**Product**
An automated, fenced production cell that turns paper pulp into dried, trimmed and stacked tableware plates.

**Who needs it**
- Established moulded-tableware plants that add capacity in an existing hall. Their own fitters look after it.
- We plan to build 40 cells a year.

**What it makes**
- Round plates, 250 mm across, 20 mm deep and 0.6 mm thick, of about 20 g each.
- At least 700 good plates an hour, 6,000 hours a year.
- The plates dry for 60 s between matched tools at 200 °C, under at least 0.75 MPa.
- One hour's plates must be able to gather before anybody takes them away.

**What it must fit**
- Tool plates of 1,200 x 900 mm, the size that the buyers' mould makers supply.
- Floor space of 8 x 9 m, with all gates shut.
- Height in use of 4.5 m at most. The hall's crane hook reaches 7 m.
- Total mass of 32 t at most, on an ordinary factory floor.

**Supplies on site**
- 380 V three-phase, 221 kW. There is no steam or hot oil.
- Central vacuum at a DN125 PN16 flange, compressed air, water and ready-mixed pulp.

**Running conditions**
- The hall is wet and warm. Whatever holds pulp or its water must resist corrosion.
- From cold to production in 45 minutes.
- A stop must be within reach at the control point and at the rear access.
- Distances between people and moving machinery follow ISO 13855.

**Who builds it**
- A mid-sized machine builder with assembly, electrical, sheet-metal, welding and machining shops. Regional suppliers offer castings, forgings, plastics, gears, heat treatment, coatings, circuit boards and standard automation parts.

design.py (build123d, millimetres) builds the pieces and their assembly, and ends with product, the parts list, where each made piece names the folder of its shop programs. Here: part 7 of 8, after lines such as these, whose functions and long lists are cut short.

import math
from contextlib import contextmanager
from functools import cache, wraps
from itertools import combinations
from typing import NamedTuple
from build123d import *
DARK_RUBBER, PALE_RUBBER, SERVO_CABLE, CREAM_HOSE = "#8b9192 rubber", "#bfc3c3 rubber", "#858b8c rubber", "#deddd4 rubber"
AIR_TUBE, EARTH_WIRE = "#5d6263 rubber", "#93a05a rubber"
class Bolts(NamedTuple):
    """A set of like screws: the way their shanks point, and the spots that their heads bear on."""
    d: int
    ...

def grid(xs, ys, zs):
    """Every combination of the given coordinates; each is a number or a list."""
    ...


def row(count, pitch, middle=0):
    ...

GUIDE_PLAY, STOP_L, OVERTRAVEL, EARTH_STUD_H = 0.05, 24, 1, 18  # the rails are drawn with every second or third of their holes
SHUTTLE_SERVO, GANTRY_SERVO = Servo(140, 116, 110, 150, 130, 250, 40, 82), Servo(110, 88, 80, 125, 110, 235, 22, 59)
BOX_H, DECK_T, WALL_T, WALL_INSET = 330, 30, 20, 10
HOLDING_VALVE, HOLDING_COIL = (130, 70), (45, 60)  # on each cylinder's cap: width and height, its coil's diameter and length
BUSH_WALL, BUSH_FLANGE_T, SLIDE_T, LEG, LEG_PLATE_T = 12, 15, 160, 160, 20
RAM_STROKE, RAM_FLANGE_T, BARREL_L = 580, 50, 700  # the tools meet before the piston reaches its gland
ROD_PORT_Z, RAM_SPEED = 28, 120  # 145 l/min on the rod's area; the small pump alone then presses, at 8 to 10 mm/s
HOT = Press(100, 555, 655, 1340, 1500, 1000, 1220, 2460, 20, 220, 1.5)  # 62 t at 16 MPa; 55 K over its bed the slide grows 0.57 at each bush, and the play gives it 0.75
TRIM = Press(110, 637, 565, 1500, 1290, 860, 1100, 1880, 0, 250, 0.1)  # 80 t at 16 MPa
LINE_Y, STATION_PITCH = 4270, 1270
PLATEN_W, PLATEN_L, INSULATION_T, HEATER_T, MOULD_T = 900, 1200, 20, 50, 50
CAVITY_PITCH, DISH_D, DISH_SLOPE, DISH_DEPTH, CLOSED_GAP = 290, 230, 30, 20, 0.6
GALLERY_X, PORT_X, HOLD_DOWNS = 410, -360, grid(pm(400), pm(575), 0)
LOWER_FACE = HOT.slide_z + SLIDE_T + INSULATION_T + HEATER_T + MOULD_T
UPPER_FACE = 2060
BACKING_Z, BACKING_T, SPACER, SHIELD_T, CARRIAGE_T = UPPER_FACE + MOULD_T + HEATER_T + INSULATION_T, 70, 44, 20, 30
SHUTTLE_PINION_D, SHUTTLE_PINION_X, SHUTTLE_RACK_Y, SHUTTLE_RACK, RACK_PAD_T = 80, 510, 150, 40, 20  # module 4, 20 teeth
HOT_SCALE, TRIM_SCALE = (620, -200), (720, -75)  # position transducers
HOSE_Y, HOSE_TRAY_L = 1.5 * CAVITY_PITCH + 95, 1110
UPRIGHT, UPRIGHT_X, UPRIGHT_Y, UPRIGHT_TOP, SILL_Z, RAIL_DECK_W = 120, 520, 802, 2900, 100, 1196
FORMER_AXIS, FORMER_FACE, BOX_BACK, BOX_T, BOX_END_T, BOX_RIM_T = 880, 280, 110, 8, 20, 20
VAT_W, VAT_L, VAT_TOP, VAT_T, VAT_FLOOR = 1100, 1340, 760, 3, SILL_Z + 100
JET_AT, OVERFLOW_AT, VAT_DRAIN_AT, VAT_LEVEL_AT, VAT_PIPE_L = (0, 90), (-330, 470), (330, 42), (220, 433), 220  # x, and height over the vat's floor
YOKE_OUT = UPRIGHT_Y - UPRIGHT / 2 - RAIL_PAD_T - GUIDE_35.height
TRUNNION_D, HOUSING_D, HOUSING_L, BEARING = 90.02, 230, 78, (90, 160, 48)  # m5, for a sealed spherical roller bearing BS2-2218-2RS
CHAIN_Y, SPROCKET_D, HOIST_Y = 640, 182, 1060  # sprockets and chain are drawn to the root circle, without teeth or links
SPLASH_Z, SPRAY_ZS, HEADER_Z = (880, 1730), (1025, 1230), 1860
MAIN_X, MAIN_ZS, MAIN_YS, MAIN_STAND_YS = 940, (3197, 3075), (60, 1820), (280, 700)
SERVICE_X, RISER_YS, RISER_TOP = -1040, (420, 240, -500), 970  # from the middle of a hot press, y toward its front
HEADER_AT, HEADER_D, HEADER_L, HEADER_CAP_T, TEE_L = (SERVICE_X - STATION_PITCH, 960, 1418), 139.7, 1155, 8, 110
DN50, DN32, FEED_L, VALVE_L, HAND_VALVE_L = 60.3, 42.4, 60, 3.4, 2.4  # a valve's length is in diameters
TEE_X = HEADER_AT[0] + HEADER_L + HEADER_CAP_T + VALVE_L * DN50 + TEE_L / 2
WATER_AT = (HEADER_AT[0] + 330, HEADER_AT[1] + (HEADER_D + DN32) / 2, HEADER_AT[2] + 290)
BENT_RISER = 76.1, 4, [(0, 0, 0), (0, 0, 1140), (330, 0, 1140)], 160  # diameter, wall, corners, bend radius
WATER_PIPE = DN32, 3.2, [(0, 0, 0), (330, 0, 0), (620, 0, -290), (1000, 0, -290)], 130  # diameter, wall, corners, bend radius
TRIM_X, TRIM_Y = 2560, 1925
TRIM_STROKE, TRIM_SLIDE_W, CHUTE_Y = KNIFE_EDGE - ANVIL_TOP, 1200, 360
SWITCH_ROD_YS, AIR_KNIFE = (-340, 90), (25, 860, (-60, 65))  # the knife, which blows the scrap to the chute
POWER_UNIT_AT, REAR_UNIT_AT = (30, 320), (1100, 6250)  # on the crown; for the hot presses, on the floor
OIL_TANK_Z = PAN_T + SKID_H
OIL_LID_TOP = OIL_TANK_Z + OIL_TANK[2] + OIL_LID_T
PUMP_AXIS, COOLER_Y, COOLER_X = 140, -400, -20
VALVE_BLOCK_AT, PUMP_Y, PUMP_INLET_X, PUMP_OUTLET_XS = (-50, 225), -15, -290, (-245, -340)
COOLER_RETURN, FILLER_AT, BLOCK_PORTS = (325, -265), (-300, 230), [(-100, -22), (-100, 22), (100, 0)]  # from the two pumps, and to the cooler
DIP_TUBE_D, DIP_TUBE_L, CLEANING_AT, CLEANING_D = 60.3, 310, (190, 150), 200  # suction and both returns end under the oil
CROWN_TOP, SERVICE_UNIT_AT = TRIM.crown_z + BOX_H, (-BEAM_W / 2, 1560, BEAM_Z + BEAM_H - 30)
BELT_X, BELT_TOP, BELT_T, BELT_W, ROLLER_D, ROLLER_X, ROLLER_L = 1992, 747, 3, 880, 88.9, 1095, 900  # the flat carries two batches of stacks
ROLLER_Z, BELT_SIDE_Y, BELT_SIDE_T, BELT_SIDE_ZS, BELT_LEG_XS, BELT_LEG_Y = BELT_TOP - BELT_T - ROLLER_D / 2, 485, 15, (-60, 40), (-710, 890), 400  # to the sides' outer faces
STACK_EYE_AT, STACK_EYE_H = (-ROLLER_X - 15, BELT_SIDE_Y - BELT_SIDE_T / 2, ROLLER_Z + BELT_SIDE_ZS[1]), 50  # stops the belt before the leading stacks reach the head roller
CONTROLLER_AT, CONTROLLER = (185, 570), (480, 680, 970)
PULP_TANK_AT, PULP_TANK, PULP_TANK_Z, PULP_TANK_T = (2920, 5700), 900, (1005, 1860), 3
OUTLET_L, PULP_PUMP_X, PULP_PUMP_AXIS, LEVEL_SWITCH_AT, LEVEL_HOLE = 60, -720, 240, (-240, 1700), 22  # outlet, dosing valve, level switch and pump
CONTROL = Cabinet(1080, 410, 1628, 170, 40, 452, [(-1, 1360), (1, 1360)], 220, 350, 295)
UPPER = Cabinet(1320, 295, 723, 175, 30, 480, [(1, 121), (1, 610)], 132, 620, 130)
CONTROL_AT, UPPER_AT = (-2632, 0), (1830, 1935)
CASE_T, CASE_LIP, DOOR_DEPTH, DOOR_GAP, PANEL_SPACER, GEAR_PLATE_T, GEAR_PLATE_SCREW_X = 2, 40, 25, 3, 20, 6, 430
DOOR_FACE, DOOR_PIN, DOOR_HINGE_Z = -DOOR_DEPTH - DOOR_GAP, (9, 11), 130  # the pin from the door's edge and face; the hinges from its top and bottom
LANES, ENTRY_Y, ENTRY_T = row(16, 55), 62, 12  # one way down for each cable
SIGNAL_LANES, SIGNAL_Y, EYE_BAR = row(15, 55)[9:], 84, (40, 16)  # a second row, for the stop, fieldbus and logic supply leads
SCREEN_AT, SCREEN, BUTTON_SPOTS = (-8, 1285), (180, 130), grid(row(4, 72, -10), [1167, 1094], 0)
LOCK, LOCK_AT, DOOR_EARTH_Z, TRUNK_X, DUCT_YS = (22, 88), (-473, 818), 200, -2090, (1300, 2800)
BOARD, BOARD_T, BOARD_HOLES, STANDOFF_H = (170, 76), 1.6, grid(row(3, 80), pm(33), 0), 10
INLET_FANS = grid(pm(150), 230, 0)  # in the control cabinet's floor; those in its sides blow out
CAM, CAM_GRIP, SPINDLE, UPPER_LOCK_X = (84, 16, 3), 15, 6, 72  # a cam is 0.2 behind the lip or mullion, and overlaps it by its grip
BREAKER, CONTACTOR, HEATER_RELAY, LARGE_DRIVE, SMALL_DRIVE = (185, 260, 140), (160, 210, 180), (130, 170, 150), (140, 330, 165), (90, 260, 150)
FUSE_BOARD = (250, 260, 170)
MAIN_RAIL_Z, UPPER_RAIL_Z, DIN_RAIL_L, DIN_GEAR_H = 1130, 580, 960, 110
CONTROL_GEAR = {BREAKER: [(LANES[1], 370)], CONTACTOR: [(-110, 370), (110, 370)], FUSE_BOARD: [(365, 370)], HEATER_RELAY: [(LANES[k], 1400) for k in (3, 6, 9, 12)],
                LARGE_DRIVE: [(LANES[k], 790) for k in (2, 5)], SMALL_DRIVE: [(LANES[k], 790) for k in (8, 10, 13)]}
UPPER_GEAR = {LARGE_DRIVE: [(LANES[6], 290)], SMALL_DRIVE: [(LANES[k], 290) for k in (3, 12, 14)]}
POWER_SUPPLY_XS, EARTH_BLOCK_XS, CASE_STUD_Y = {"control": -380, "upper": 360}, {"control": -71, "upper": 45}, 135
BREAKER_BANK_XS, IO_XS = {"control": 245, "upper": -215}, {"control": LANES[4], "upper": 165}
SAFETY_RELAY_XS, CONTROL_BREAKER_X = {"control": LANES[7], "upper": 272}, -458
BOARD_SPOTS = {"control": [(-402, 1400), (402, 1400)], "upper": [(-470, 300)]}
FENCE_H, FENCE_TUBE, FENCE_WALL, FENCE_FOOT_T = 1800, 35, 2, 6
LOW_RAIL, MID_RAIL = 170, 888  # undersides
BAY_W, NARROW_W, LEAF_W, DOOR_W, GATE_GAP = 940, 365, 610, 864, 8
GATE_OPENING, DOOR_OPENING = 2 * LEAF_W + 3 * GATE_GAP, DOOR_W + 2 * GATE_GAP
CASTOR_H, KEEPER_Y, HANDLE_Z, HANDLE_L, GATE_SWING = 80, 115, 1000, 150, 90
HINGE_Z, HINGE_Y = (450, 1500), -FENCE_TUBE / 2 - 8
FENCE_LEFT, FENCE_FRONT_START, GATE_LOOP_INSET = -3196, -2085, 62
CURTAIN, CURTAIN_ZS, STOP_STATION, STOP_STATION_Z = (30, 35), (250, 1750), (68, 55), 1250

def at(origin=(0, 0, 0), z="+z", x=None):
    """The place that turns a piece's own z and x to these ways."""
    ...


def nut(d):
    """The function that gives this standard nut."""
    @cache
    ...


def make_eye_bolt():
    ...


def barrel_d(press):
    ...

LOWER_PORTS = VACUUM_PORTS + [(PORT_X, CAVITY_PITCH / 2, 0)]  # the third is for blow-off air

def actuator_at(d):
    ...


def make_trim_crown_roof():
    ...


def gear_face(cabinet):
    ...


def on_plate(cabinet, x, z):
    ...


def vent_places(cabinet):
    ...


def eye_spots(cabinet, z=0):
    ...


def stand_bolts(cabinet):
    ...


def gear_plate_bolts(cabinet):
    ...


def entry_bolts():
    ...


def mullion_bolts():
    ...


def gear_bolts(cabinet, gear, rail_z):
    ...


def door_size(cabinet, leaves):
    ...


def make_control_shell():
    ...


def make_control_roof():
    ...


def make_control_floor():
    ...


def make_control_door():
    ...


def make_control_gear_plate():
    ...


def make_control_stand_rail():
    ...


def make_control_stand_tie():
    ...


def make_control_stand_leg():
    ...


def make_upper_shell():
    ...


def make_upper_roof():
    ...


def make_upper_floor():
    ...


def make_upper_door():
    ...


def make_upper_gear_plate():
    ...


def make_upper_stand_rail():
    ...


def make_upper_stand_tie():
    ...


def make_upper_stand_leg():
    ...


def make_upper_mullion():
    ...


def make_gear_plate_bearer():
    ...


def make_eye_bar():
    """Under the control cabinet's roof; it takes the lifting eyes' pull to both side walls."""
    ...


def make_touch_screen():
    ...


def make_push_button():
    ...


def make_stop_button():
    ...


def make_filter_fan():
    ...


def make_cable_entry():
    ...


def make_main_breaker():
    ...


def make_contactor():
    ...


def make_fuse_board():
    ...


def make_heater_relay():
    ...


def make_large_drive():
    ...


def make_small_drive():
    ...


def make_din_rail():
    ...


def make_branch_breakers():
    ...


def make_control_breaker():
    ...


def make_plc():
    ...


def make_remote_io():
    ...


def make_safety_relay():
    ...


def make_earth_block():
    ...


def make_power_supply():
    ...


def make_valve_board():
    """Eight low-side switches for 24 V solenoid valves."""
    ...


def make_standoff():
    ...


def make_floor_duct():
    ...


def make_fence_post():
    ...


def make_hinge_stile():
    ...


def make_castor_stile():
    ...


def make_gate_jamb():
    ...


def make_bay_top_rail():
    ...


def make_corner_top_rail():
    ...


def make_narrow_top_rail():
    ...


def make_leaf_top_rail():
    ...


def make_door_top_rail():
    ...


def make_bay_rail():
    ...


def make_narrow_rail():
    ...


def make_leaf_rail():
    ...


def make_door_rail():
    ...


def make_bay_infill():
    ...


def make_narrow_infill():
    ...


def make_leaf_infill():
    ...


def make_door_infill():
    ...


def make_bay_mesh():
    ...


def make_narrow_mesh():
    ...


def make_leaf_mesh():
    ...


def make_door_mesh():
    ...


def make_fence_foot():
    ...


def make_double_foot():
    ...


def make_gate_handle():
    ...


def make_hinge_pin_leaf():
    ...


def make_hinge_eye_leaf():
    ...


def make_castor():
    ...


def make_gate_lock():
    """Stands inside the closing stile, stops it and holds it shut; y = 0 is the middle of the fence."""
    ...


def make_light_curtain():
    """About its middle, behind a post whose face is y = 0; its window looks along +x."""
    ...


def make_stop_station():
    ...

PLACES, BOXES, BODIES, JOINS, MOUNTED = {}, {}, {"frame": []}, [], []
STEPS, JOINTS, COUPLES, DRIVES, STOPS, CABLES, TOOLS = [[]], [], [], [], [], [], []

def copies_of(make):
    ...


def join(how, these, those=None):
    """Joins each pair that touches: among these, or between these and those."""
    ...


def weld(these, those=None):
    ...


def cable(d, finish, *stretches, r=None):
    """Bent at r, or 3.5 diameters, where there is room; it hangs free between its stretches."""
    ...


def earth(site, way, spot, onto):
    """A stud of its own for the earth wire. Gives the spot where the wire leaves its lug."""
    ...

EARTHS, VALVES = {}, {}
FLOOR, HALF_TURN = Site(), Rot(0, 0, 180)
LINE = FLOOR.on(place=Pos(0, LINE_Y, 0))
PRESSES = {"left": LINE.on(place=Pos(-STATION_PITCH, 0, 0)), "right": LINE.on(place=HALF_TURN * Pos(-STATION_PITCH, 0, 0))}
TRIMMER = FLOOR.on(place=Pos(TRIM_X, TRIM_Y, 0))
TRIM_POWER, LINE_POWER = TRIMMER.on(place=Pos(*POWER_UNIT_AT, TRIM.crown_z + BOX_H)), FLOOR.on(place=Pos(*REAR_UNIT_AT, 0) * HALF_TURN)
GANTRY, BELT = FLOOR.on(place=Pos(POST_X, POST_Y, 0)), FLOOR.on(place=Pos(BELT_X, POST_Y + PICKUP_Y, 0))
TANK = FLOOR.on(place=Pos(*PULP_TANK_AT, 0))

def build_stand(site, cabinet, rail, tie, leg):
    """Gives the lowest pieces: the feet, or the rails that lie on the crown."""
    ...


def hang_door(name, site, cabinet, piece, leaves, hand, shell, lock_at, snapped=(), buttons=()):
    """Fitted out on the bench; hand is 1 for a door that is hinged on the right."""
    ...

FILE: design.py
def build_cabinet(name, site, cabinet, pieces, gear, rail_z, on_rail):
    """The case is welded and coated; the gear plate is fitted out and wired on the bench."""
    shell_piece, roof_piece, floor_piece, plate_piece = pieces
    face, bolts, out = gear_face(cabinet), gear_plate_bolts(cabinet), (0, -cabinet.d, 0)
    with site.aside(name + " case", "+z", 100):
        floor = site.put(floor_piece, "+z")
        EARTHS[name] = earth(site, "+z", (EARTH_BLOCK_XS[name], CASE_STUD_Y, CASE_T), floor)
        shell = site.put(shell_piece, "+z")
        bearers = site.put(make_gear_plate_bearer, "-y", *[(0, face + GEAR_PLATE_T, z) for _, _, z in bolts.spots[:2]])
        bars = site.put(make_eye_bar, "+z", (0, cabinet.eye_y, cabinet.h)) if cabinet is CONTROL else []
        roof = site.put(roof_piece, "+z", Pos(0, 0, cabinet.h + CASE_T) * Rot(0, 180, 0))
        weld(shell, floor + bearers + bars + roof)
        weld(bars, roof)
        site.reach(make_cable_entry, [(0, 0, 60), out])
        site.bolt(entry_bolts())
        if cabinet is CONTROL:
            join("snap", site.put(make_filter_fan, "-z", *[at(spot, "-z") for spot in INLET_FANS]), floor)
    site.bolt(stand_bolts(cabinet))
    site.put(make_eye_bolt, "+z", *eye_spots(cabinet, cabinet.h + CASE_T))
    for x, y, z in [] if bars else eye_spots(cabinet, cabinet.h):
        site.reach(nut(12), [(0, 0, -60), (-x / 2, 0, 0), out], at((x, y, z), "-z"))
    boards = [site.on(place=on_plate(cabinet, *spot)) for spot in BOARD_SPOTS[name]]
    with site.aside(name + " gear plate", "-y", cabinet.d + 50):
        backing = site.put(plate_piece, "-y")
        for board in boards:
            join("press", board.put(make_standoff, "-z", *[(x, y, -GEAR_PLATE_T) for x, y, _ in BOARD_HOLES]), backing)
        for size, spots in gear.items():
            site.put(SWITCHGEAR[size], "-y", *[on_plate(cabinet, *spot) for spot in spots])
        rail = site.put(make_din_rail, "-y", on_plate(cabinet, 0, rail_z))
        site.bolt(*gear_bolts(cabinet, gear, rail_z))
        for piece, x in on_rail + [(make_safety_relay, SAFETY_RELAY_XS[name]), (make_branch_breakers, BREAKER_BANK_XS[name]), (make_power_supply, POWER_SUPPLY_XS[name]), (make_earth_block, EARTH_BLOCK_XS[name])]:
            join("snap", site.put(piece, "-y", on_plate(cabinet, x, rail_z)), rail)
        for board in boards:
            board.put(make_valve_board, "+z", (0, 0, STANDOFF_H))
            board.bolt(Bolts(3, 8, "-z", [(x, y, STANDOFF_H + BOARD_T) for x, y, _ in BOARD_HOLES]))
    site.bolt(bolts)
    for place in vent_places(cabinet):
        join("snap", site.on(place=place).put(make_filter_fan, "+z"), shell)
    return shell


def build_cabinets():
    build_stand(CONTROL_SITE, CONTROL, make_control_stand_rail, make_control_stand_tie, make_control_stand_leg)
    shell = build_cabinet("control", CONTROL_SITE, CONTROL, (make_control_shell, make_control_roof, make_control_floor, make_control_gear_plate), CONTROL_GEAR, MAIN_RAIL_Z,
                          [(make_plc, IO_XS["control"]), (make_control_breaker, CONTROL_BREAKER_X)])
    hang_door("control door", CONTROL_SITE, CONTROL, make_control_door, 1, 1, shell, LOCK_AT, [(make_touch_screen, SCREEN_AT)],
              [(make_push_button, BUTTON_SPOTS[:-1]), (make_stop_button, BUTTON_SPOTS[-1:])])
    weld(build_stand(UPPER_SITE, UPPER, make_upper_stand_rail, make_upper_stand_tie, make_upper_stand_leg), copies_of(make_trim_crown_roof))
    shell = build_cabinet("upper", UPPER_SITE, UPPER, (make_upper_shell, make_upper_roof, make_upper_floor, make_upper_gear_plate), UPPER_GEAR, UPPER_RAIL_Z, [(make_remote_io, IO_XS["upper"])])
    UPPER_SITE.put(make_upper_mullion, "-y")
    UPPER_SITE.bolt(mullion_bolts())
    for x, _, z in mullion_bolts().spots:
        UPPER_SITE.reach(nut(6), [(0, 12, 0), (0, 0, 60 if z < CASE_LIP else -60), (4 * x, 0, 0), (0, -UPPER.d, 0)], at((x, CASE_T, z), "+y"))
    for name, hand in (("upper front door", 1), ("upper rear door", -1)):
        hang_door(name, UPPER_SITE, UPPER, make_upper_door, 2, hand, shell, (hand * UPPER_LOCK_X, door_size(UPPER, 2)[1] / 2))
    MOUNTED.extend(FLOOR.put(make_floor_duct, "+z", (TRUNK_X, DUCT_YS[0], 0)))


SWITCHGEAR = {BREAKER: make_main_breaker, FUSE_BOARD: make_fuse_board, CONTACTOR: make_contactor, HEATER_RELAY: make_heater_relay, LARGE_DRIVE: make_large_drive, SMALL_DRIVE: make_small_drive}
CONTROL_SITE, UPPER_SITE = FLOOR.on(place=Pos(*CONTROL_AT, CONTROL.stand_h)), FLOOR.on(place=Pos(*UPPER_AT, CROWN_TOP + UPPER.stand_h) * Rot(0, 0, -90))

BAYS = {BAY_W: (make_bay_top_rail, make_bay_rail, make_bay_infill, make_bay_mesh), NARROW_W: (make_narrow_top_rail, make_narrow_rail, make_narrow_infill, make_narrow_mesh),
        LEAF_W: (make_leaf_top_rail, make_leaf_rail, make_leaf_infill, make_leaf_mesh), DOOR_W: (make_door_top_rail, make_door_rail, make_door_infill, make_door_mesh)}


def fill_bay(site, width, stiles, corner=False):
    """Rails, sheet and mesh between two stiles, MIG welded."""
    top, rail, sheet, wires = BAYS[width]
    half = FENCE_TUBE / 2
    rails = site.put(rail, "-y", *grid(FENCE_TUBE, 0, [LOW_RAIL + half, MID_RAIL + half]))
    rails += site.put(make_corner_top_rail if corner else top, "+z", (0, 0, FENCE_H - half))
    weld(rails, stiles)
    weld(site.put(sheet, "-y", (FENCE_TUBE, 0, LOW_RAIL + FENCE_TUBE), travel=FENCE_TUBE) + site.put(wires, "-y", (FENCE_TUBE, 0, MID_RAIL + FENCE_TUBE), travel=FENCE_TUBE), rails)


def fence_run(site, widths, corner=None):
    """Bays side by side from x = 0; corner is the post of another run that the first bay starts from. Gives the posts."""
    half, edges = FENCE_TUBE / 2, [sum(widths[:k]) for k in range(len(widths) + 1)]
    plates = site.anchor(make_double_foot, *grid(edges[1:-1], 0, 0)) if len(widths) > 1 else []
    plates += site.anchor(make_fence_foot, *grid([edges[-1] - half] + [half] * (not corner), 0, 0))
    posts = []
    for start, width in zip(edges, widths):
        bay, shared = site.on(place=Pos(start, 0, 0)), bool(corner) and not start
        stiles = bay.put(make_fence_post, "+z", *[Pos(half, 0, FENCE_FOOT_T)] * (not shared), Pos(width - half, 0, FENCE_FOOT_T) * HALF_TURN)
        weld(stiles, plates)
        fill_bay(bay, width, stiles + [corner] * shared, shared)
        posts += stiles
    return posts


def gate_leaf(name, site, width, post, hand, keeper=None):
    """A leaf that hangs on the post at x = 0 and opens outward; hand is 1 if it reaches toward +x, else -1. The leaves of a gate run on castors, and their locks share a floor plate."""
    half, pin, castor = FENCE_TUBE / 2, (hand * GATE_GAP / 2, HINGE_Y), bool(keeper)
    closing = hand * (GATE_GAP + width - half)
    keeper = keeper or site.anchor(make_fence_foot, (closing, KEEPER_Y, 0))
    lock = site.put(make_gate_lock, "+z", (closing, 0, 0))
    weld(lock, keeper)
    leaf = site.on(name, Pos(hand * GATE_GAP, 0, 0) * Rot(0, 0, 90 - 90 * hand))
    outside = "-y" if hand > 0 else "+y"
    with site.aside(name, "-y", 300):
        hung = leaf.put(make_hinge_stile, "+z", (half, 0, LOW_RAIL))
        free = leaf.put(make_castor_stile if castor else make_hinge_stile, "+z", Pos(width - half, 0, CASTOR_H if castor else LOW_RAIL) * HALF_TURN)
        fill_bay(leaf, width, hung + free)
        weld(leaf.put(make_gate_handle, outside, Pos(width - half, -hand * half, HANDLE_Z) * Rot(0, 0, 90 - 90 * hand)), free)
        if castor:
            weld(leaf.put(make_castor, "-z", Pos(width - half, 0, 0) * Rot(0, 0, 90 * hand)), free)
    for z in HINGE_Z:
        place = Pos(*pin, z) * Rot(0, 90 - 90 * hand, 0)
        fixed, moving = site.add(make_hinge_pin_leaf, place), site.on(name).add(make_hinge_eye_leaf, place)
        site.step(fixed + moving, "-y")
        weld(fixed, [post])
        weld(moving, hung)
    cable(6, PALE_RUBBER, site.via((closing, GATE_LOOP_INSET, 161), (closing, GATE_LOOP_INSET, 14), (closing - hand * 60, GATE_LOOP_INSET, 14)))
    site.joint(name, "hinge", name, (*pin, 0), "-z" if hand > 0 else "+z", (0, GATE_SWING))
    STOPS.extend([{"joint": name, "at": 0, "between": free + lock}, {"joint": name, "at": GATE_SWING, "between": moving + fixed}])


def gate(name, site, start, posts):
    keeper = site.anchor(make_fence_foot, (start + GATE_OPENING / 2, KEEPER_Y, 0))
    gate_leaf(name + " first leaf", site.on(place=Pos(start, 0, 0)), LEAF_W, posts[0], 1, keeper)
    gate_leaf(name + " second leaf", site.on(place=Pos(start + GATE_OPENING, 0, 0)), LEAF_W, posts[1], -1, keeper)


def guard_rear(turn, end_post, corner_post, loop_end):
    """Half of the light curtain and a stop station, wired on from the end of that side's loop."""
    for unit, post, z, socket in ((make_light_curtain, end_post, sum(CURTAIN_ZS) / 2, CURTAIN_ZS[0]), (make_stop_station, corner_post, STOP_STATION_Z, STOP_STATION_Z - STOP_STATION[0] / 2)):
        (left, right), (_, face), _ = BOXES[post]
        x, y = (left + right) / 2, face + 24
        weld(FLOOR.put(unit, "+y", Pos(x, face, z) * Rot(0, turn * (unit is make_light_curtain), 0)), [post])
        cable(6, PALE_RUBBER, FLOOR.via(loop_end, (loop_end[0], y, 14), (x, y, 14), (x, y, socket)))


def build_fence():
    """The back, by which the moulds and services come in, is shut by a light curtain."""
    half = FENCE_TUBE / 2

    def side(x, y, degrees):
        return FLOOR.on(place=Pos(x, y, 0) * Rot(0, 0, degrees))

    first, second = FENCE_FRONT_START + NARROW_W, FENCE_FRONT_START + NARROW_W + GATE_OPENING + BAY_W
    narrow, middle = fence_run(side(FENCE_FRONT_START, 0, 0), [NARROW_W]), fence_run(side(first + GATE_OPENING, 0, 0), [BAY_W])
    step_x, step_y = second + GATE_OPENING + 3 * half, FENCE_TUBE - BAY_W
    step = fence_run(side(step_x, half, -90), [BAY_W])
    jamb = FLOOR.put(make_gate_jamb, "-x", (step_x - FENCE_TUBE, 0, LOW_RAIL))
    weld(jamb, step)
    stacker = fence_run(side(step_x - half, step_y, 0), [BAY_W] * 2, step[-1])
    right = side(step_x + 2 * BAY_W - FENCE_TUBE, step_y - half, 90)
    near = fence_run(right, [BAY_W], stacker[-1])
    right_mid = fence_run(right.on(place=Pos(BAY_W + GATE_OPENING, 0, 0)), [BAY_W] * 3)
    door_at = 4 * BAY_W + GATE_OPENING + DOOR_OPENING
    right_far = fence_run(right.on(place=Pos(door_at, 0, 0)), [BAY_W] * 2 + [NARROW_W])
    right_back = fence_run(right.on(place=Pos(door_at + 2 * BAY_W + NARROW_W - half, -half, 0) * Rot(0, 0, 90)), [BAY_W], right_far[-1])
    depth = 6 * BAY_W + 2 * NARROW_W + DOOR_OPENING
    back = fence_run(side(FENCE_LEFT - half + BAY_W, depth - half, 180), [BAY_W])
    left = side(FENCE_LEFT, depth, -90)
    left_far = fence_run(left, [BAY_W, NARROW_W], back[-1])
    left_near = fence_run(left.on(place=Pos(BAY_W + NARROW_W + DOOR_OPENING, 0, 0)), [NARROW_W] + [BAY_W] * 5)
    inset, right_x = GATE_LOOP_INSET, right.point(0, 0, 0)[0]
    left_end = (FENCE_LEFT + inset, depth - BAY_W - NARROW_W - 80, 14)
    front_loop = [(step_x + inset, inset, 14), (step_x + inset, step_y + inset, 14), (right_x - inset, step_y + inset, 14), (right_x - inset, step_y + door_at - DOOR_W + 70, 14)]
    start = leaving(CONTROL_SITE, rail_terminal(CONTROL, 7, MAIN_RAIL_Z, 115), 60) + [(CONTROL_AT[0] + LANES[7], 135, 60)]
    cable(9, PALE_RUBBER, FLOOR.via(*start, (FENCE_FRONT_START, 135, 60), (first - 100, inset, 14), *front_loop))
    cable(9, PALE_RUBBER, FLOOR.via(*start, (FENCE_LEFT + inset, 135, 60), (FENCE_LEFT + inset, 200, 60), (FENCE_LEFT + 50, 300, 14), (FENCE_LEFT + 50, 600, 14),
                                   (FENCE_LEFT + inset, 700, 14), left_end))
    guard_rear(0, back[0], back[-1], left_end)
    guard_rear(180, right_back[-1], right_far[-1], front_loop[-1])
    gate("arm gate", FLOOR, first, (narrow[-1], middle[0]))
    gate("belt gate", FLOOR, second, (middle[-1], jamb[0]))
    gate("stack gate", right, BAY_W, (near[-1], right_mid[0]))
    gate_leaf("tank door", right.on(place=Pos(door_at, 0, 0)), DOOR_W, right_far[0], -1)
    gate_leaf("press door", left.on(place=Pos(BAY_W + NARROW_W + DOOR_OPENING, 0, 0)), DOOR_W, left_near[0], -1)


# ================================================================ Cables and hoses
# Hoses are drawn without their end fittings and tees, and a valve's lead without the pilot air tube that is tied along it
TRUNK_LANES, TRUNK_PITCH, TRUNK_Z, REAR_LANE_Y, RISER_X, RISER_Y = (0, 2, 3, 4, 5, 6, 8, 9, 10, 11, 12, 13), 26, 24, 5340, -572, 5165
HOT_CROWN_TOP, LOOP_X, CORRIDOR_X, TRIM_REAR_Y, LEVEL = HOT.crown_z + BOX_H, -1250, 2170, 2620, CROWN_TOP + 70
CAP_HOSE, ROD_HOSE = 50, 42  # outside diameters, for bores of 38 and 26: 275 and 145 l/min
PAST_PUMP = (1600, 5440)
FORMER_LOOP = (-635, -1000), (-380, -1280), 1000, 300  # the vacuum hose rises, tied to a pillar, and falls into a loop behind the skirt; the heights of its top and of the loop's middle
SCREEN_LOOP_Z, EARTH_LOOP_ZS = 1000, (260, 110)  # what goes onto a cabinet's door hangs in a loop beside its hinges
FEEDS = {HEATER_RELAY: 26, LARGE_DRIVE: 16, SMALL_DRIVE: 12}  # outside diameters: 4 x 25 mm2 on 80 A, 4 x 6 on 35 A, 4 x 2.5 on 20 A
VALVE_SIZES = {"Vacuum valve": DN50, "Air valve": DN32, "Wash valve": DN32, "Dosing valve": 88.9}


def gear_terminal(cabinet, gear, size, lane):
    """A terminal is the lane that its cable leaves by, and its spot in the cabinet."""
    x, z = next(spot for spot in gear[size] if spot[0] == LANES[lane])
    return lane, (x, gear_face(cabinet) - size[2] + 35, z - size[1] / 2 + 15)


def rail_terminal(cabinet, lane, rail_z, depth):
    return lane, (LANES[lane], gear_face(cabinet) - depth + 20, rail_z - 43)


def safety_terminal(cabinet, rail_z, name):
    return SAFETY_RELAY_XS[name] - 12, gear_face(cabinet) - 95, rail_z - 43


def bus_terminal(cabinet, rail_z, name):
    return IO_XS[name] + 50, gear_face(cabinet) - (80 if cabinet is CONTROL else 70), rail_z - 43


def signalling(site, spot, lane, z):
    """From a terminal forward, across to its lane in the second row, and down through the cable entry to that height."""
    (x, y, top), across = spot, SIGNAL_LANES[lane]
    return [site.point(x, y, top), site.point(x, SIGNAL_Y, top), site.point(across, SIGNAL_Y, top), site.point(across, SIGNAL_Y, 0)[:2] + [z]]


def board_terminal(cabinet, name, k=0):
    x, z = BOARD_SPOTS[name][k]
    return 0, (x if k else LANES[0], gear_face(cabinet) - STANDOFF_H - BOARD_T - 14, z + BOARD[1] / 2 - 8)


def leaving(site, terminal, z):
    """From a terminal forward, across to its lane, and down through the cable entry to that height."""
    lane, (x, y, top) = terminal
    across = [site.point(LANES[lane], ENTRY_Y, top)] * (x != LANES[lane])
    return [site.point(x, y, top), site.point(x, ENTRY_Y, top), *across, site.point(LANES[lane], ENTRY_Y, 0)[:2] + [z]]


def ducted(terminal):
    """From the control cabinet to the far end of the floor duct."""
    start, j = leaving(CONTROL_SITE, terminal, TRUNK_Z), TRUNK_LANES.index(terminal[0])
    x = TRUNK_X + (j - 5.5) * TRUNK_PITCH
    return start + [(start[-1][0], 700 - 12 * j, TRUNK_Z), (x, 1230 - 12 * j, TRUNK_Z), (x, DUCT_YS[1] + 100, TRUNK_Z)]


def trunk(terminal, to_y=None):
    """On to the lane behind the line. A lead of a multicore cable leaves its sheath after the duct."""
    corners, y = ducted(terminal), to_y or REAR_LANE_Y + (11 - TRUNK_LANES.index(terminal[0])) * TRUNK_PITCH
    return (corners[-1:] if terminal in MULTICORES else corners[:-1]) + [(corners[-1][0], y, TRUNK_Z)]


def behind(terminal, x, z=None):
    """Along the lane behind the line, and up to that height."""
    corners = trunk(terminal)
    return corners + [(x, corners[-1][1], TRUNK_Z)] + [(x, corners[-1][1], z)] * bool(z)


def rising(terminal, k, z):
    """Up the back of the former's left rear upright."""
    corners = behind(terminal, RISER_X + k * TRUNK_PITCH, 230)
    return corners + [(corners[-1][0], RISER_Y, 420), (corners[-1][0], RISER_Y, z)]


def beside_press(terminal, s, y):
    """Along the floor, past the outer side of the left or right hot press."""
    return trunk(terminal, y) if s < 0 else behind(terminal, 2000) + [(2000, LINE_Y + 900, TRUNK_Z), (2200, LINE_Y + 700, TRUNK_Z), (2200, y, TRUNK_Z)]


def out(terminal, x=CORRIDOR_X, z=LEVEL):
    """From the upper cabinet into the corridor behind it."""
    corners = leaving(UPPER_SITE, terminal, z)
    return corners + [(x, corners[-1][1], z)]


def pilot(valve):
    """The last two corners of a valve's lead, which ends on top of its actuator."""
    title, k = valve.rsplit("-", 1)
    d = VALVE_SIZES[title]
    return [tuple((PLACES[title][int(k) - 1].location * actuator_at(d) * Pos(0, 0, 3 * d + more)).position) for more in (60, 0)]


def wire_cabinet(site, cabinet, gear, rail_z, name, doors):
    """Torque-off and fieldbus to each drive, control to each heater relay, 24 V to controller and fans, and through the safety relay to the valve boards, and earth to the case and its doors."""
    face, relay, bus = gear_face(cabinet), safety_terminal(cabinet, rail_z, name), bus_terminal(cabinet, rail_z, name)
    for size, sources in ((LARGE_DRIVE, (relay, bus)), (SMALL_DRIVE, (relay, bus)), (HEATER_RELAY, (bus,))):
        for x, z in gear.get(size, []):
            for k, start in enumerate(sources):
                y, level = face - 190 - 6 * k, z + 20 + 15 * k
                cable(5, PALE_RUBBER, site.via(start, (start[0], y, start[2]), (start[0], y, level), (x + 8, y, level), (x + 8, face - size[2] - 5, level)))
    supply, top, pins = (POWER_SUPPLY_XS[name], face - 105, rail_z + 43), rail_z + DIN_GEAR_H / 2, face - STANDOFF_H - BOARD_T - 14
    for x, y, finish in [(IO_XS[name], 35, PALE_RUBBER), (SAFETY_RELAY_XS[name], 45, PALE_RUBBER)] + [(CONTROL_BREAKER_X, 20, DARK_RUBBER)] * (cabinet is CONTROL):
        cable(7, finish, site.via((supply[0], face - y, top), (supply[0], face - y, top + 40), (x, face - y, top + 40), (x, face - y, top)))
    for x, z in BOARD_SPOTS[name]:
        cable(7, PALE_RUBBER, site.via(relay, (relay[0], face - 180, relay[2]), (x - 72, face - 180, relay[2]), (x - 72, face - 180, z), (x - 72, pins, z)))
        way, io = math.copysign(1, z - rail_z), IO_XS[name] - 40
        cable(8, PALE_RUBBER, site.via((io, face - 55, rail_z + way * DIN_GEAR_H / 2), (io, face - 55, rail_z + way * 85), (x + 40, face - 55, rail_z + way * 85), (x + 40, face - 55, z - 32), (x + 40, pins, z - 32)))
    for side, z in cabinet.vents:
        inner = side * (cabinet.w / 2 - 40)
        cable(5, PALE_RUBBER, site.via(supply, (supply[0], 30, supply[2]), (inner - side * 35, 30, supply[2]), (inner - side * 35, 30, z + 44), (inner - side * 35, cabinet.vent_y, z + 44), (inner, cabinet.vent_y, z + 44)))
    for x, y, _ in INLET_FANS if cabinet is CONTROL else []:
        cable(5, PALE_RUBBER, site.via(supply, (supply[0], 120, supply[2]), (supply[0], 120, 230), (x + 44, 120, 230), (x + 44, 120, 90), (x + 44, y, 90), (x + 44, y, 40)))
    x, y, stud = EARTH_BLOCK_XS[name], CASE_STUD_Y, CASE_T + EARTH_STUD_H
    cable(8, EARTH_WIRE, site.via((x, face - 40, rail_z - 43), (x, y, rail_z - 43), (x, y, stud)))
    for door, hand in doors:
        near, lug = hand * (cabinet.w / 2 - 100), EARTHS[door]
        bend, (high, hang) = Vector(lug) + Vector(site.way("+y")) * 40, EARTH_LOOP_ZS
        cable(5, EARTH_WIRE, site.via((x, y, stud), (x, y, 60), (near, y, 60), (near, y, high), (near, y - 40, high), (near, y - 40, hang)),
              FLOOR.on(door).via(bend - Vector(0, 0, DOOR_EARTH_Z - hang), bend, lug))


def wire_cabinets():
    face, site = gear_face(CONTROL), CONTROL_SITE
    (breaker_x, z), (first_x, _), (second_x, _) = *CONTROL_GEAR[BREAKER], *CONTROL_GEAR[CONTACTOR]
    cable(55, DARK_RUBBER, site.via((breaker_x, ENTRY_Y, -CONTROL.stand_h), (breaker_x, ENTRY_Y, 110), (breaker_x, face - 90, 170), (breaker_x, face - 90, z - BREAKER[1] / 2)), r=120)
    cable(14, EARTH_WIRE, site.via((breaker_x, ENTRY_Y, 40), (breaker_x, ENTRY_Y, 80), (EARTH_BLOCK_XS["control"], CASE_STUD_Y, 80), (EARTH_BLOCK_XS["control"], CASE_STUD_Y, CASE_T + EARTH_STUD_H)))
    top, low = z + BREAKER[1] / 2, z - CONTACTOR[1] / 2
    for y in row(3, 24, face - 70):
        cable(20, DARK_RUBBER, site.via((breaker_x + 40, y, top), (breaker_x + 40, y, top + 70), (first_x, y, top + 70), (first_x, y, z + CONTACTOR[1] / 2)))
        cable(20, DARK_RUBBER, site.via((first_x, y, low), (first_x, y, low - 80), (second_x, y, low - 80), (second_x, y, low)))
    # All that moves or heats is fed from the fuse board, behind both contactors, by a cable that bears its fuse.
    (fuses_x, _), = CONTROL_GEAR[FUSE_BOARD]
    for y in row(3, 24, face - 70):
        cable(20, DARK_RUBBER, site.via((second_x, y, z + CONTACTOR[1] / 2), (second_x, y, top + 70), (fuses_x - 85, y, top + 70), (fuses_x - 85, y, top)))
    cable(FEEDS[HEATER_RELAY], DARK_RUBBER, site.via((fuses_x + 30, face - 35, top), (fuses_x + 30, face - 35, MAIN_RAIL_Z - DIN_GEAR_H / 2)))
    for sizes, riser, first, pitch in (((HEATER_RELAY,), fuses_x + 112, 52, 27), ((LARGE_DRIVE, SMALL_DRIVE), fuses_x + 75, 66, 17)):
        for k, (size, (x, middle)) in enumerate((size, spot) for size in sizes for spot in CONTROL_GEAR[size]):
            y, head, rise = face - first - k * pitch, middle + size[1] / 2, 3.5 * FEEDS[size]
            cable(FEEDS[size], DARK_RUBBER, site.via((riser, y, top), (riser, y, head + rise), (x + 20, y, head + rise), (x + 20, y, head)))
    # Only the logic stays live at a stop: its breaker hangs on a short-circuit-proof lead.
    cable(10, DARK_RUBBER, site.via((breaker_x - 40, face - 30, top), (breaker_x - 40, face - 30, top + 200), (CONTROL_BREAKER_X, face - 30, top + 300), (CONTROL_BREAKER_X, face - 30, MAIN_RAIL_Z - DIN_GEAR_H / 2)))
    wire_cabinet(site, CONTROL, CONTROL_GEAR, MAIN_RAIL_Z, "control", [("control door", 1)])
    relay = (LANES[7] + 12, face - 95, MAIN_RAIL_Z - 43)
    for x in (first_x, second_x):
        cable(6, PALE_RUBBER, site.via(relay, (relay[0], 150, relay[2]), (relay[0], 150, z), (x, 150, z), (x, face - CONTACTOR[2] - 5, z)))
    door, hinge_x = site.on("control door"), CONTROL.w / 2 - 75
    for source, (x, z), back in ((LANES[4], SCREEN_AT, 40), (LANES[4] + 30, BUTTON_SPOTS[0][:2], 45), (LANES[7], BUTTON_SPOTS[-1][:2], 45)):
        start = (source, face - 80, MAIN_RAIL_Z + DIN_GEAR_H / 2)
        cable(6, PALE_RUBBER, site.via(start, (source, face - 80, 1240), (hinge_x, face - 80, 1240), (hinge_x, 110, 1240), (hinge_x, 110, SCREEN_LOOP_Z)),
              door.via((hinge_x - 80, 38, SCREEN_LOOP_Z), (hinge_x - 80, 38, z), (x, 38, z), (x, DOOR_FACE + back, z)))
    for terminal, (d, finish) in MULTICORES.items():
        cable(d, finish, FLOOR.via(*ducted(terminal)))
    face = gear_face(UPPER)
    for k, (size, (x, middle)) in enumerate((size, spot) for size, spots in UPPER_GEAR.items() for spot in spots):
        way, y, low, head = BREAKER_BANK_XS["upper"] + 190 - 50 * k, face - 20 - 10 * k, UPPER_RAIL_Z - DIN_GEAR_H / 2, middle + size[1] / 2
        cable(FEEDS[size], DARK_RUBBER, UPPER_SITE.via((way, y, low), (way, y, low - 35), (x - 20, y, low - 35), (x - 20, y, head)))
    wire_cabinet(UPPER_SITE, UPPER, UPPER_GEAR, UPPER_RAIL_Z, "upper", [("upper front door", 1), ("upper rear door", -1)])


def wire_stop_circuit():
    """The two stop channels, the fieldbus and the logic supply, each to the arm's controller and to the upper cabinet; they lie on the power cables."""
    sources = safety_terminal(CONTROL, MAIN_RAIL_Z, "control"), bus_terminal(CONTROL, MAIN_RAIL_Z, "control"), (CONTROL_BREAKER_X, gear_face(CONTROL) - 70, MAIN_RAIL_Z - 43)
    ends = safety_terminal(UPPER, UPPER_RAIL_Z, "upper"), bus_terminal(UPPER, UPPER_RAIL_Z, "upper"), (POWER_SUPPLY_XS["upper"] - 20, gear_face(UPPER) - 105, UPPER_RAIL_Z - 43)
    x, y, z = CONTROLLER_AT[0], CONTROLLER_AT[1] + CONTROLLER[1] / 2, TRUNK_Z + 18
    for k, (source, end, finish, aside) in enumerate(zip(sources, ends, (PALE_RUBBER, PALE_RUBBER, DARK_RUBBER), row(3, 9))):
        start, socket = signalling(CONTROL_SITE, source, k, z), x - 130 - 25 * k
        cable(8, finish, FLOOR.via(*start, (start[-1][0], 465 + aside, z), (-400 - aside, 465 + aside, z), (-400 - aside, y + 200 + aside, z), (socket, y + 200 + aside, 220), (socket, y, 220)))
        start, finish_at, riser = signalling(CONTROL_SITE, source, k + 3, z), signalling(UPPER_SITE, end, k + 3, LEVEL + 18), CORRIDOR_X - 25 + aside
        cable(8, finish, FLOOR.via(*start, (start[-1][0], 500 + aside, z), (-1700 - aside, 500 + aside, z), (-1700 - aside, 2760 + aside, z), (riser, 2760 + aside, z), (riser, TRIM_REAR_Y + 18, 318),
                                   (riser, TRIM_REAR_Y + 18, LEVEL + 18), (riser, *finish_at[-1][1:]), *finish_at[::-1]))


def control_drive(size, lane):
    return gear_terminal(CONTROL, CONTROL_GEAR, size, lane)


def upper_drive(size, lane):
    return gear_terminal(UPPER, UPPER_GEAR, size, lane)


PLC_OUT, STARTERS, MAIN_EARTH = rail_terminal(CONTROL, 4, MAIN_RAIL_Z, 100), rail_terminal(CONTROL, 11, MAIN_RAIL_Z, 75), (4, rail_terminal(CONTROL, 6, MAIN_RAIL_Z, 60)[1])
FIRST_BOARD, SECOND_BOARD = board_terminal(CONTROL, "control"), board_terminal(CONTROL, "control", 1)
MULTICORES = {FIRST_BOARD: (12, PALE_RUBBER), SECOND_BOARD: (12, PALE_RUBBER), PLC_OUT: (14, PALE_RUBBER), MAIN_EARTH: (8, EARTH_WIRE)}
REMOTE_OUT, UPPER_EARTH = rail_terminal(UPPER, 11, UPPER_RAIL_Z, 90), rail_terminal(UPPER, 8, UPPER_RAIL_Z, 60)

def wire_former():
    hoist_y, socket_y, union_y = LINE_Y + HOIST_Y, YOKE_OUT + HOUSING_L + 190 + 0.64 * 280, -YOKE_OUT - HOUSING_L - 140
    corners = rising(control_drive(LARGE_DRIVE, 2), 5, 2700)
    x = corners[-1][0]
    cable(20, SERVO_CABLE, FLOOR.via(*corners, (x, hoist_y + 220, 2700), (x, hoist_y + 220, 3215), (7, hoist_y + 220, 3215), (7, hoist_y + 57.5, 3215)))
    cable(16, SERVO_CABLE, FLOOR.via(*behind(control_drive(SMALL_DRIVE, 8), 330, 1250), (200, LINE_Y + socket_y, 1250), (200, LINE_Y + socket_y, 800)),
          LINE.on("former lift").via((0, socket_y, FORMER_AXIS - 200), (0, socket_y, FORMER_AXIS - 0.62 * 180)))
    cable(8, EARTH_WIRE, FLOOR.via(*behind(MAIN_EARTH, EARTHS["former"][0], EARTHS["former"][2]), EARTHS["former"]))
    _, y, z = HEADER_AT
    rise, fall, top, hang = FORMER_LOOP
    cable(60, DARK_RUBBER, LINE.via((TEE_X + TEE_L / 2, y, z), (-660, y, z), (-660, y, 330), (rise[0], 300, 330), (*rise, 330), (*rise, top), (*fall, top), (*fall, hang)),
          LINE.on("former lift").via((0, union_y - 200, hang), (0, union_y - 200, FORMER_AXIS), (0, union_y, FORMER_AXIS)), r=190)
    cable(34, DARK_RUBBER, LINE.via((TEE_X, y, 0), (TEE_X, y, z - TEE_L / 2 - VALVE_L * DN32)))
    wall, y = UPRIGHT_X + UPRIGHT / 2, WATER_AT[1]
    for s in (-1, 1):
        feed = [(WATER_AT[0] + WATER_PIPE[2][-1][0] + VALVE_L * DN32, y, z), (-wall - 11, y, z)] + [(-wall - 11, y, 110), (wall + 11, y, 110)] * (s > 0)
        for bar_z in SPRAY_ZS:
            cable(12, DARK_RUBBER, LINE.via(*feed, *[(s * (wall + 11), *corner) for corner in ((y, bar_z + 60), (0, bar_z + 60), (0, bar_z + 8))]))
        cable(24, DARK_RUBBER, LINE.via(*feed, (s * (wall + 11), y, HEADER_Z), (s * (wall + 15), UPRIGHT_Y + 30, HEADER_Z)))
    for valve in VALVES["former"]:
        lead = pilot(valve)
        cable(7, PALE_RUBBER, FLOOR.via(*behind(FIRST_BOARD, lead[0][0], lead[0][2]), *lead))


def wire_hot_press(s, side, servo, upper_heater, lower_heater):
    """s is -1 on the left; it is also the sign of the press's y toward the arm."""
    site, over = PRESSES[side], HOT_CROWN_TOP + 10
    shuttle, slide = site.on(side + " shuttle"), site.on(side + " press")
    seat_y = LINE_Y - s * (SHUTTLE_RACK_Y - SHUTTLE_PINION_D / 2)
    cable(16, SERVO_CABLE, FLOOR.via(*rising(control_drive(SMALL_DRIVE, servo), 2.5 + s / 2, over), (s * 820, RISER_Y, over), (s * 820, seat_y + s * 230, over), (s * SHUTTLE_PINION_X, seat_y + s * 230, over),
                                     (s * SHUTTLE_PINION_X, seat_y + s * 0.62 * SHUTTLE_SERVO.motor, over)))
    tray_y, tail_y, tail_x, tail_z, top = s * (HOSE_Y - 5), s * 1.5 * CAVITY_PITCH, -PLATEN_W / 2 - 70, BACKING_Z + 35, MAIN_ZS[0]
    main_x, valve_y, beside = STATION_PITCH - MAIN_X, -s * MAIN_YS[0], tray_y - s * 62
    cable(65, CREAM_HOSE, site.via((main_x, valve_y + s * VALVE_L * DN50, top), (main_x, tray_y, top), (LOOP_X, tray_y, top)),
          shuttle.via((LOOP_X, tray_y, tail_z), (-850, tray_y, tail_z), (-640, tail_y, tail_z), (tail_x, tail_y, tail_z)), r=330)
    cable(22, CREAM_HOSE, site.via((main_x, valve_y + s * VALVE_L * DN32, MAIN_ZS[1]), (main_x, beside, MAIN_ZS[1]), (-300, beside, MAIN_ZS[1]), (-600, beside, top + 15), (LOOP_X, beside, top + 15)),
          shuttle.via((LOOP_X, beside, tail_z + 25), (-900, beside, tail_z + 25), (-700, tail_y - s * 100, tail_z + 25), (-700, -tail_y, tail_z), (tail_x, -tail_y, tail_z)))
    terminal_z = UPPER_FACE + MOULD_T + HEATER_T - 30
    cable(26, CREAM_HOSE, FLOOR.via(*rising(control_drive(HEATER_RELAY, upper_heater), 2.5 + 1.5 * s, over + 40), (s * 1080, RISER_Y, over + 40), (s * 1080, site.point(0, beside, 0)[1], over + 40)),
          site.via((-600, beside, top - 15), (LOOP_X, beside, top - 15)),
          shuttle.via((LOOP_X, beside, tail_z + 15), (-1000, beside, tail_z + 15), (-850, s * 300, tail_z + 15), (-680, s * 300, terminal_z), (-PLATEN_W / 2 - 80, s * 300, terminal_z)))
    for valve in VALVES[side + " upper"]:
        lead = pilot(valve)
        cable(7, PALE_RUBBER, FLOOR.via(*rising(FIRST_BOARD, 0, over + 75), (s * 620, RISER_Y, over + 75), (s * 620, lead[0][1], over + 75), (s * 620, *lead[0][1:]), *lead))

    # What feeds the slide hangs in a loop that is deeper than half its stroke.
    outer, inner, terminal_z, low, hang = SERVICE_X - 240, SERVICE_X - 70, LOWER_FACE - MOULD_T - HEATER_T + 30, HOT.bed_top + 35, 700
    feed = beside_press(control_drive(HEATER_RELAY, lower_heater), s, LINE_Y + 330)
    cable(26, DARK_RUBBER, FLOOR.via(*feed, *[site.point(inner, -s * y, z) for y, z in ((330, TRUNK_Z), (400, 250), (400, 950), (230, 950), (230, hang))]),
          slide.via((inner, -s * 60, hang), (inner, -s * 60, terminal_z), (-PLATEN_W / 2 - 80, -s * 60, terminal_z)))
    for valve_y, d, port_y in ((s * RISER_YS[0], DN50, tail_y), (s * RISER_YS[1], DN32, LOWER_PORTS[2][1])):
        gap, port = valve_y - s * 90, [(PORT_X - 150, port_y, low), (PORT_X, port_y, low), (PORT_X, port_y, HOT.slide_z - 70)]
        cable(34, DARK_RUBBER, site.via((SERVICE_X, valve_y, RISER_TOP + VALVE_L * d), (SERVICE_X, valve_y, 1290), (outer, gap, 1290), (outer, gap, hang)),
              slide.via((SERVICE_X + 150, gap, hang), (SERVICE_X + 150, gap, low), *port))
    (reach, _, rise), y, rear = BENT_RISER[2][-1], s * RISER_YS[2], -s * (HOT.deck_d / 2 + 110)
    cable(34, DARK_RUBBER, site.via((SERVICE_X + reach + VALVE_L * DN50, y, rise + 10), (-400, y, rise + 10), (-400, rear, rise + 10), (-400, rear, hang)),
          slide.via((-130, rear, hang), (-130, rear, low), (-130, -tail_y, low), (PORT_X, -tail_y, low), (PORT_X, -tail_y, HOT.slide_z - 70)))
    for valve in VALVES[side + " lower"]:
        lead = pilot(valve)
        x, y = s * max(abs(lead[0][0]), STATION_PITCH + 720), lead[0][1] - 45
        cable(7, PALE_RUBBER, FLOOR.via(*beside_press(SECOND_BOARD, s, y), (x, y, TRUNK_Z), (x, y, lead[0][2]), *lead))
    x, y, z = site.point(*HOT_SCALE, HOT.bed_top + 45)
    cable(8, PALE_RUBBER, FLOOR.via(*behind(PLC_OUT, s * 615, HOT.bed_top + 6), (s * 615, y + 130, HOT.bed_top + 6), (x, y + 70, z), (x, y + 18, z)))
    port_z, near, middle = HOT.bed_top + ROD_PORT_Z, s * (STATION_PITCH - 150), s * STATION_PITCH
    valve_z, coil_x = HOT.bed_top - BARREL_L - HOLDING_VALVE[1] / 2, middle + HOLDING_VALVE[0] / 2 + HOLDING_COIL[1]
    cable(7, PALE_RUBBER, FLOOR.via(*behind(SECOND_BOARD, coil_x + 50), (coil_x + 50, LINE_Y, TRUNK_Z), (coil_x + 50, LINE_Y, valve_z), (coil_x, LINE_Y, valve_z)))
    for d, rise, end in ((CAP_HOSE, 0, [(near, LINE_Y + 800, 100), (middle, LINE_Y + 400, valve_z), (middle, LINE_Y + HOLDING_VALVE[0] / 2, valve_z)]),
                         (ROD_HOSE, 50, [(near, LINE_Y + 880, 150), (middle, LINE_Y + 880, 600), (middle, LINE_Y + 880, port_z), (middle, LINE_Y + barrel_d(HOT) / 2 + 55, port_z)])):
        x, y, z = LINE_POWER.point(VALVE_BLOCK_AT[0] - s * 38, VALVE_BLOCK_AT[1] + 45, OIL_LID_TOP + 30 + rise)
        cable(d, DARK_RUBBER, FLOOR.via((x, y, z), (x, y - 200 - rise, z), (x, y - 200 - rise, 100 + rise), (near, y - 450 - rise, 100 + rise), *end))


def wire_tank():
    pump_box, (x, y) = TANK.point(PULP_PUMP_X - 180, -47.5, PULP_PUMP_AXIS + 115), PULP_TANK_AT
    cable(12, DARK_RUBBER, FLOOR.via(*behind(STARTERS, pump_box[0], pump_box[2]), pump_box))
    inlet, outlet, flange_y = TANK.point(PULP_PUMP_X + 150, 0, PULP_PUMP_AXIS), TANK.point(PULP_PUMP_X, 0, PULP_PUMP_AXIS + 220), LINE_Y + VAT_L / 2 + VAT_PIPE_L + 5
    cable(89, DARK_RUBBER, FLOOR.via((x, y, PULP_TANK_Z[0] + PULP_TANK_T - OUTLET_L - VALVE_L * 88.9), (x, y, PULP_PUMP_AXIS), inlet))
    cable(89, DARK_RUBBER, FLOOR.via(outlet, (*outlet[:2], 720), (1500, outlet[1], 720), (700, outlet[1], SILL_Z + 190), (0, outlet[1], SILL_Z + 190), (0, flange_y, SILL_Z + 190)))
    cable(89, DARK_RUBBER, FLOOR.via((-330, flange_y, SILL_Z + 570), (-330, flange_y + 650, SILL_Z + 570), (-330, flange_y + 650, 0)))
    drain_x, drain_y, drain_z = VAT_DRAIN_AT[0], VAT_L / 2 + FEED_L + HAND_VALVE_L * DN50, VAT_FLOOR + VAT_DRAIN_AT[1]
    cable(DN50, DARK_RUBBER, LINE.via((drain_x, drain_y, drain_z), (drain_x, drain_y + 120, drain_z), (drain_x, drain_y + 330, 130), (drain_x, drain_y + 620, 130), (drain_x, drain_y + 760, 0)))
    level = LINE.point(VAT_LEVEL_AT[0], VAT_L / 2 + VAT_T + 70, VAT_FLOOR + VAT_LEVEL_AT[1])
    cable(6, PALE_RUBBER, FLOOR.via(*behind(PLC_OUT, level[0], level[2]), level))
    under, lead = [(*PAST_PUMP, TRUNK_Z), (x + LEVEL_SWITCH_AT[0], PAST_PUMP[1], TRUNK_Z)], pilot(VALVES["tank"][0])
    cable(7, PALE_RUBBER, FLOOR.via(*behind(SECOND_BOARD, PAST_PUMP[0]), *under, (*lead[0][:2], TRUNK_Z), *lead))
    switch = TANK.point(LEVEL_SWITCH_AT[0], PULP_TANK / 2 + 70, LEVEL_SWITCH_AT[1])
    cable(6, PALE_RUBBER, FLOOR.via(*behind(PLC_OUT, PAST_PUMP[0]), *under, (switch[0], switch[1] + 40, TRUNK_Z), (switch[0], switch[1] + 40, switch[2]), switch))
    x, y, z = EARTHS["tank"]
    cable(8, EARTH_WIRE, FLOOR.via(*behind(MAIN_EARTH, PAST_PUMP[0] + 40), (PAST_PUMP[0] + 40, y, TRUNK_Z), (x - 150, y, TRUNK_Z), (x - 80, y, z), (x, y, z)))


def pipe_power_unit(site):
    """Tank to pump, both halves to the valve block, and its return through the cooler. Gives the terminals of motor, fan and valves."""
    cooler_z, pump_z, ports = OIL_TANK_Z + 500, OIL_LID_TOP + PUMP_AXIS + 111, [(VALVE_BLOCK_AT[0] + x, VALVE_BLOCK_AT[1] + y, OIL_LID_TOP + 140) for x, y in BLOCK_PORTS]
    cable(DIP_TUBE_D, DARK_RUBBER, site.via((PUMP_INLET_X, PUMP_Y, OIL_LID_TOP + 15), (PUMP_INLET_X, PUMP_Y, OIL_LID_TOP + PUMP_AXIS - 89)))
    for start, end, top in (((PUMP_OUTLET_XS[0], PUMP_Y, pump_z), ports[0], 760), ((PUMP_OUTLET_XS[1], PUMP_Y, pump_z), ports[1], 790),
                            (ports[2], (COOLER_X - 200, COOLER_Y, cooler_z), 920), ((COOLER_X + 200, COOLER_Y, cooler_z), (*COOLER_RETURN, OIL_LID_TOP + 70), 717)):
        cable(35, CREAM_HOSE, site.via(start, (*start[:2], top), (*end[:2], top), end), r=300)
    return (site.point(12, PUMP_Y - 173, OIL_LID_TOP + PUMP_AXIS + 6), site.point(COOLER_X - 15, COOLER_Y - 145, OIL_TANK_Z + 170),
            site.point(VALVE_BLOCK_AT[0] - 38, VALVE_BLOCK_AT[1] + 65, OIL_LID_TOP + 135))


def wire_line_power():
    motor, fan, coil = pipe_power_unit(LINE_POWER)
    cable(18, SERVO_CABLE, FLOOR.via(*behind(control_drive(LARGE_DRIVE, 5), 560, 720), (560, motor[1] + 100, 720), (motor[0], motor[1] + 100, 720), (motor[0], motor[1] + 100, motor[2]), motor))
    cable(10, DARK_RUBBER, FLOOR.via(*behind(STARTERS, 1560), (1560, fan[1], TRUNK_Z), (*fan[:2], TRUNK_Z), fan))
    for terminal, x in ((PLC_OUT, 1400), (SECOND_BOARD, 1420)):
        cable(10, PALE_RUBBER, FLOOR.via(*behind(terminal, x), (x, coil[1] - 80, TRUNK_Z), (x, coil[1] - 80, coil[2]), (coil[0], coil[1] - 80, coil[2]), coil))


def wire_trimmer():
    feed = leaving(CONTROL_SITE, rail_terminal(CONTROL, 14, MAIN_RAIL_Z, 75), TRUNK_Z)
    cable(22, DARK_RUBBER, FLOOR.via(*feed, (feed[-1][0], 500, TRUNK_Z), (-1700, 500, TRUNK_Z), (-1700, 2760, TRUNK_Z), (CORRIDOR_X - 25, 2760, TRUNK_Z), (CORRIDOR_X - 25, TRIM_REAR_Y, 300),
                                     (CORRIDOR_X - 25, TRIM_REAR_Y, LEVEL), *out(rail_terminal(UPPER, 1, UPPER_RAIL_Z, 75), CORRIDOR_X - 25)[::-1]))
    motor, fan, coil = pipe_power_unit(TRIM_POWER)
    corners, y = out(upper_drive(LARGE_DRIVE, 6)), motor[1] + 13
    cable(18, SERVO_CABLE, FLOOR.via(*corners, (CORRIDOR_X, corners[-1][1], motor[2] - 100), (2300, y, motor[2] - 100), (2400, y, motor[2]), (motor[0] - 60, y, motor[2])))
    cable(10, DARK_RUBBER, FLOOR.via(*out(rail_terminal(UPPER, 7, UPPER_RAIL_Z, 75)), (CORRIDOR_X, fan[1], LEVEL), (*fan[:2], LEVEL), fan))
    corners = out(board_terminal(UPPER, "upper"), CORRIDOR_X + 5)
    cable(10, PALE_RUBBER, FLOOR.via(*corners, (*corners[-1][:2], coil[2]), (CORRIDOR_X + 5, coil[1] + 60, coil[2]), (coil[0], coil[1] + 60, coil[2]), coil))

    def down(terminal, x, z):
        return out(terminal, x, LEVEL - 25) + [(x, TRIM_REAR_Y, LEVEL - 25), (x, TRIM_REAR_Y, z)]

    x, y, z = TRIMMER.point(*TRIM_SCALE, TRIM.bed_top + 45)
    sensors = down(REMOTE_OUT, CORRIDOR_X + 30, z) + [(x + 68, TRIM_REAR_Y, z)]
    cable(8, PALE_RUBBER, FLOOR.via(*sensors, (x + 68, y, z), (x + 18, y, z)))
    for rod_y, rise in zip(SWITCH_ROD_YS, (0, TRIM_STROKE)):
        y = TRIM_Y + rod_y + 14
        cable(5, PALE_RUBBER, FLOOR.via(*sensors, (x + 68, y, z), (x, y, z), (x, y, TRIM.slide_z + SLIDE_T + rise - 15)))
    x, y, z = EARTHS["trimmer"]
    cable(8, EARTH_WIRE, FLOOR.via(*down(UPPER_EARTH, CORRIDOR_X + 18, z), (x, TRIM_REAR_Y, z), (x, y, z)))
    for d, finish, terminal, (x, y, z) in ((10, DARK_RUBBER, upper_drive(SMALL_DRIVE, 3), BELT.point(-ROLLER_X, BELT_SIDE_Y + 168, ROLLER_Z - 170)), (6, EARTH_WIRE, UPPER_EARTH, EARTHS["belt"])):
        cable(d, finish, FLOOR.via(*down(terminal, CORRIDOR_X + 5, 70), (x, TRIM_REAR_Y, 14), (x, y + 80, 14), (x, y + 80, z), (x, y, z)))
    x, y, z = BELT.point(*(Vector(STACK_EYE_AT) + (-15, 0, STACK_EYE_H - 15)))
    cable(5, PALE_RUBBER, FLOOR.via(*down(REMOTE_OUT, CORRIDOR_X + 30, 70), (x - 120, TRIM_REAR_Y, 14), (x - 120, y, 14), (x - 120, y, z), (x, y, z)))
    port_z, valve_z, back = TRIM.bed_top + ROD_PORT_Z, TRIM.bed_top - BARREL_L - HOLDING_VALVE[1] / 2, 760
    x = TRIM_X + HOLDING_VALVE[0] / 2 + HOLDING_COIL[1]
    cable(7, PALE_RUBBER, FLOOR.via(*down(board_terminal(UPPER, "upper"), CORRIDOR_X + 5, 14), (x + 50, TRIM_REAR_Y, 14), (x + 50, TRIM_Y, 14), (x + 50, TRIM_Y, valve_z), (x, TRIM_Y, valve_z)))
    for d, s, end in ((CAP_HOSE, -1, [(-90, back, valve_z), (0, 300, valve_z), (0, HOLDING_VALVE[0] / 2, valve_z)]), (ROD_HOSE, 1, [(0, back, port_z), (0, barrel_d(TRIM) / 2 + 55, port_z)])):
        x, y, z = POWER_UNIT_AT[0] + VALVE_BLOCK_AT[0] + s * 38, POWER_UNIT_AT[1] + VALVE_BLOCK_AT[1] + 45, CROWN_TOP + OIL_LID_TOP + 30
        cable(d, DARK_RUBBER, TRIMMER.via((x, y, z), (x, back, z), (x, back, 1300), *end))
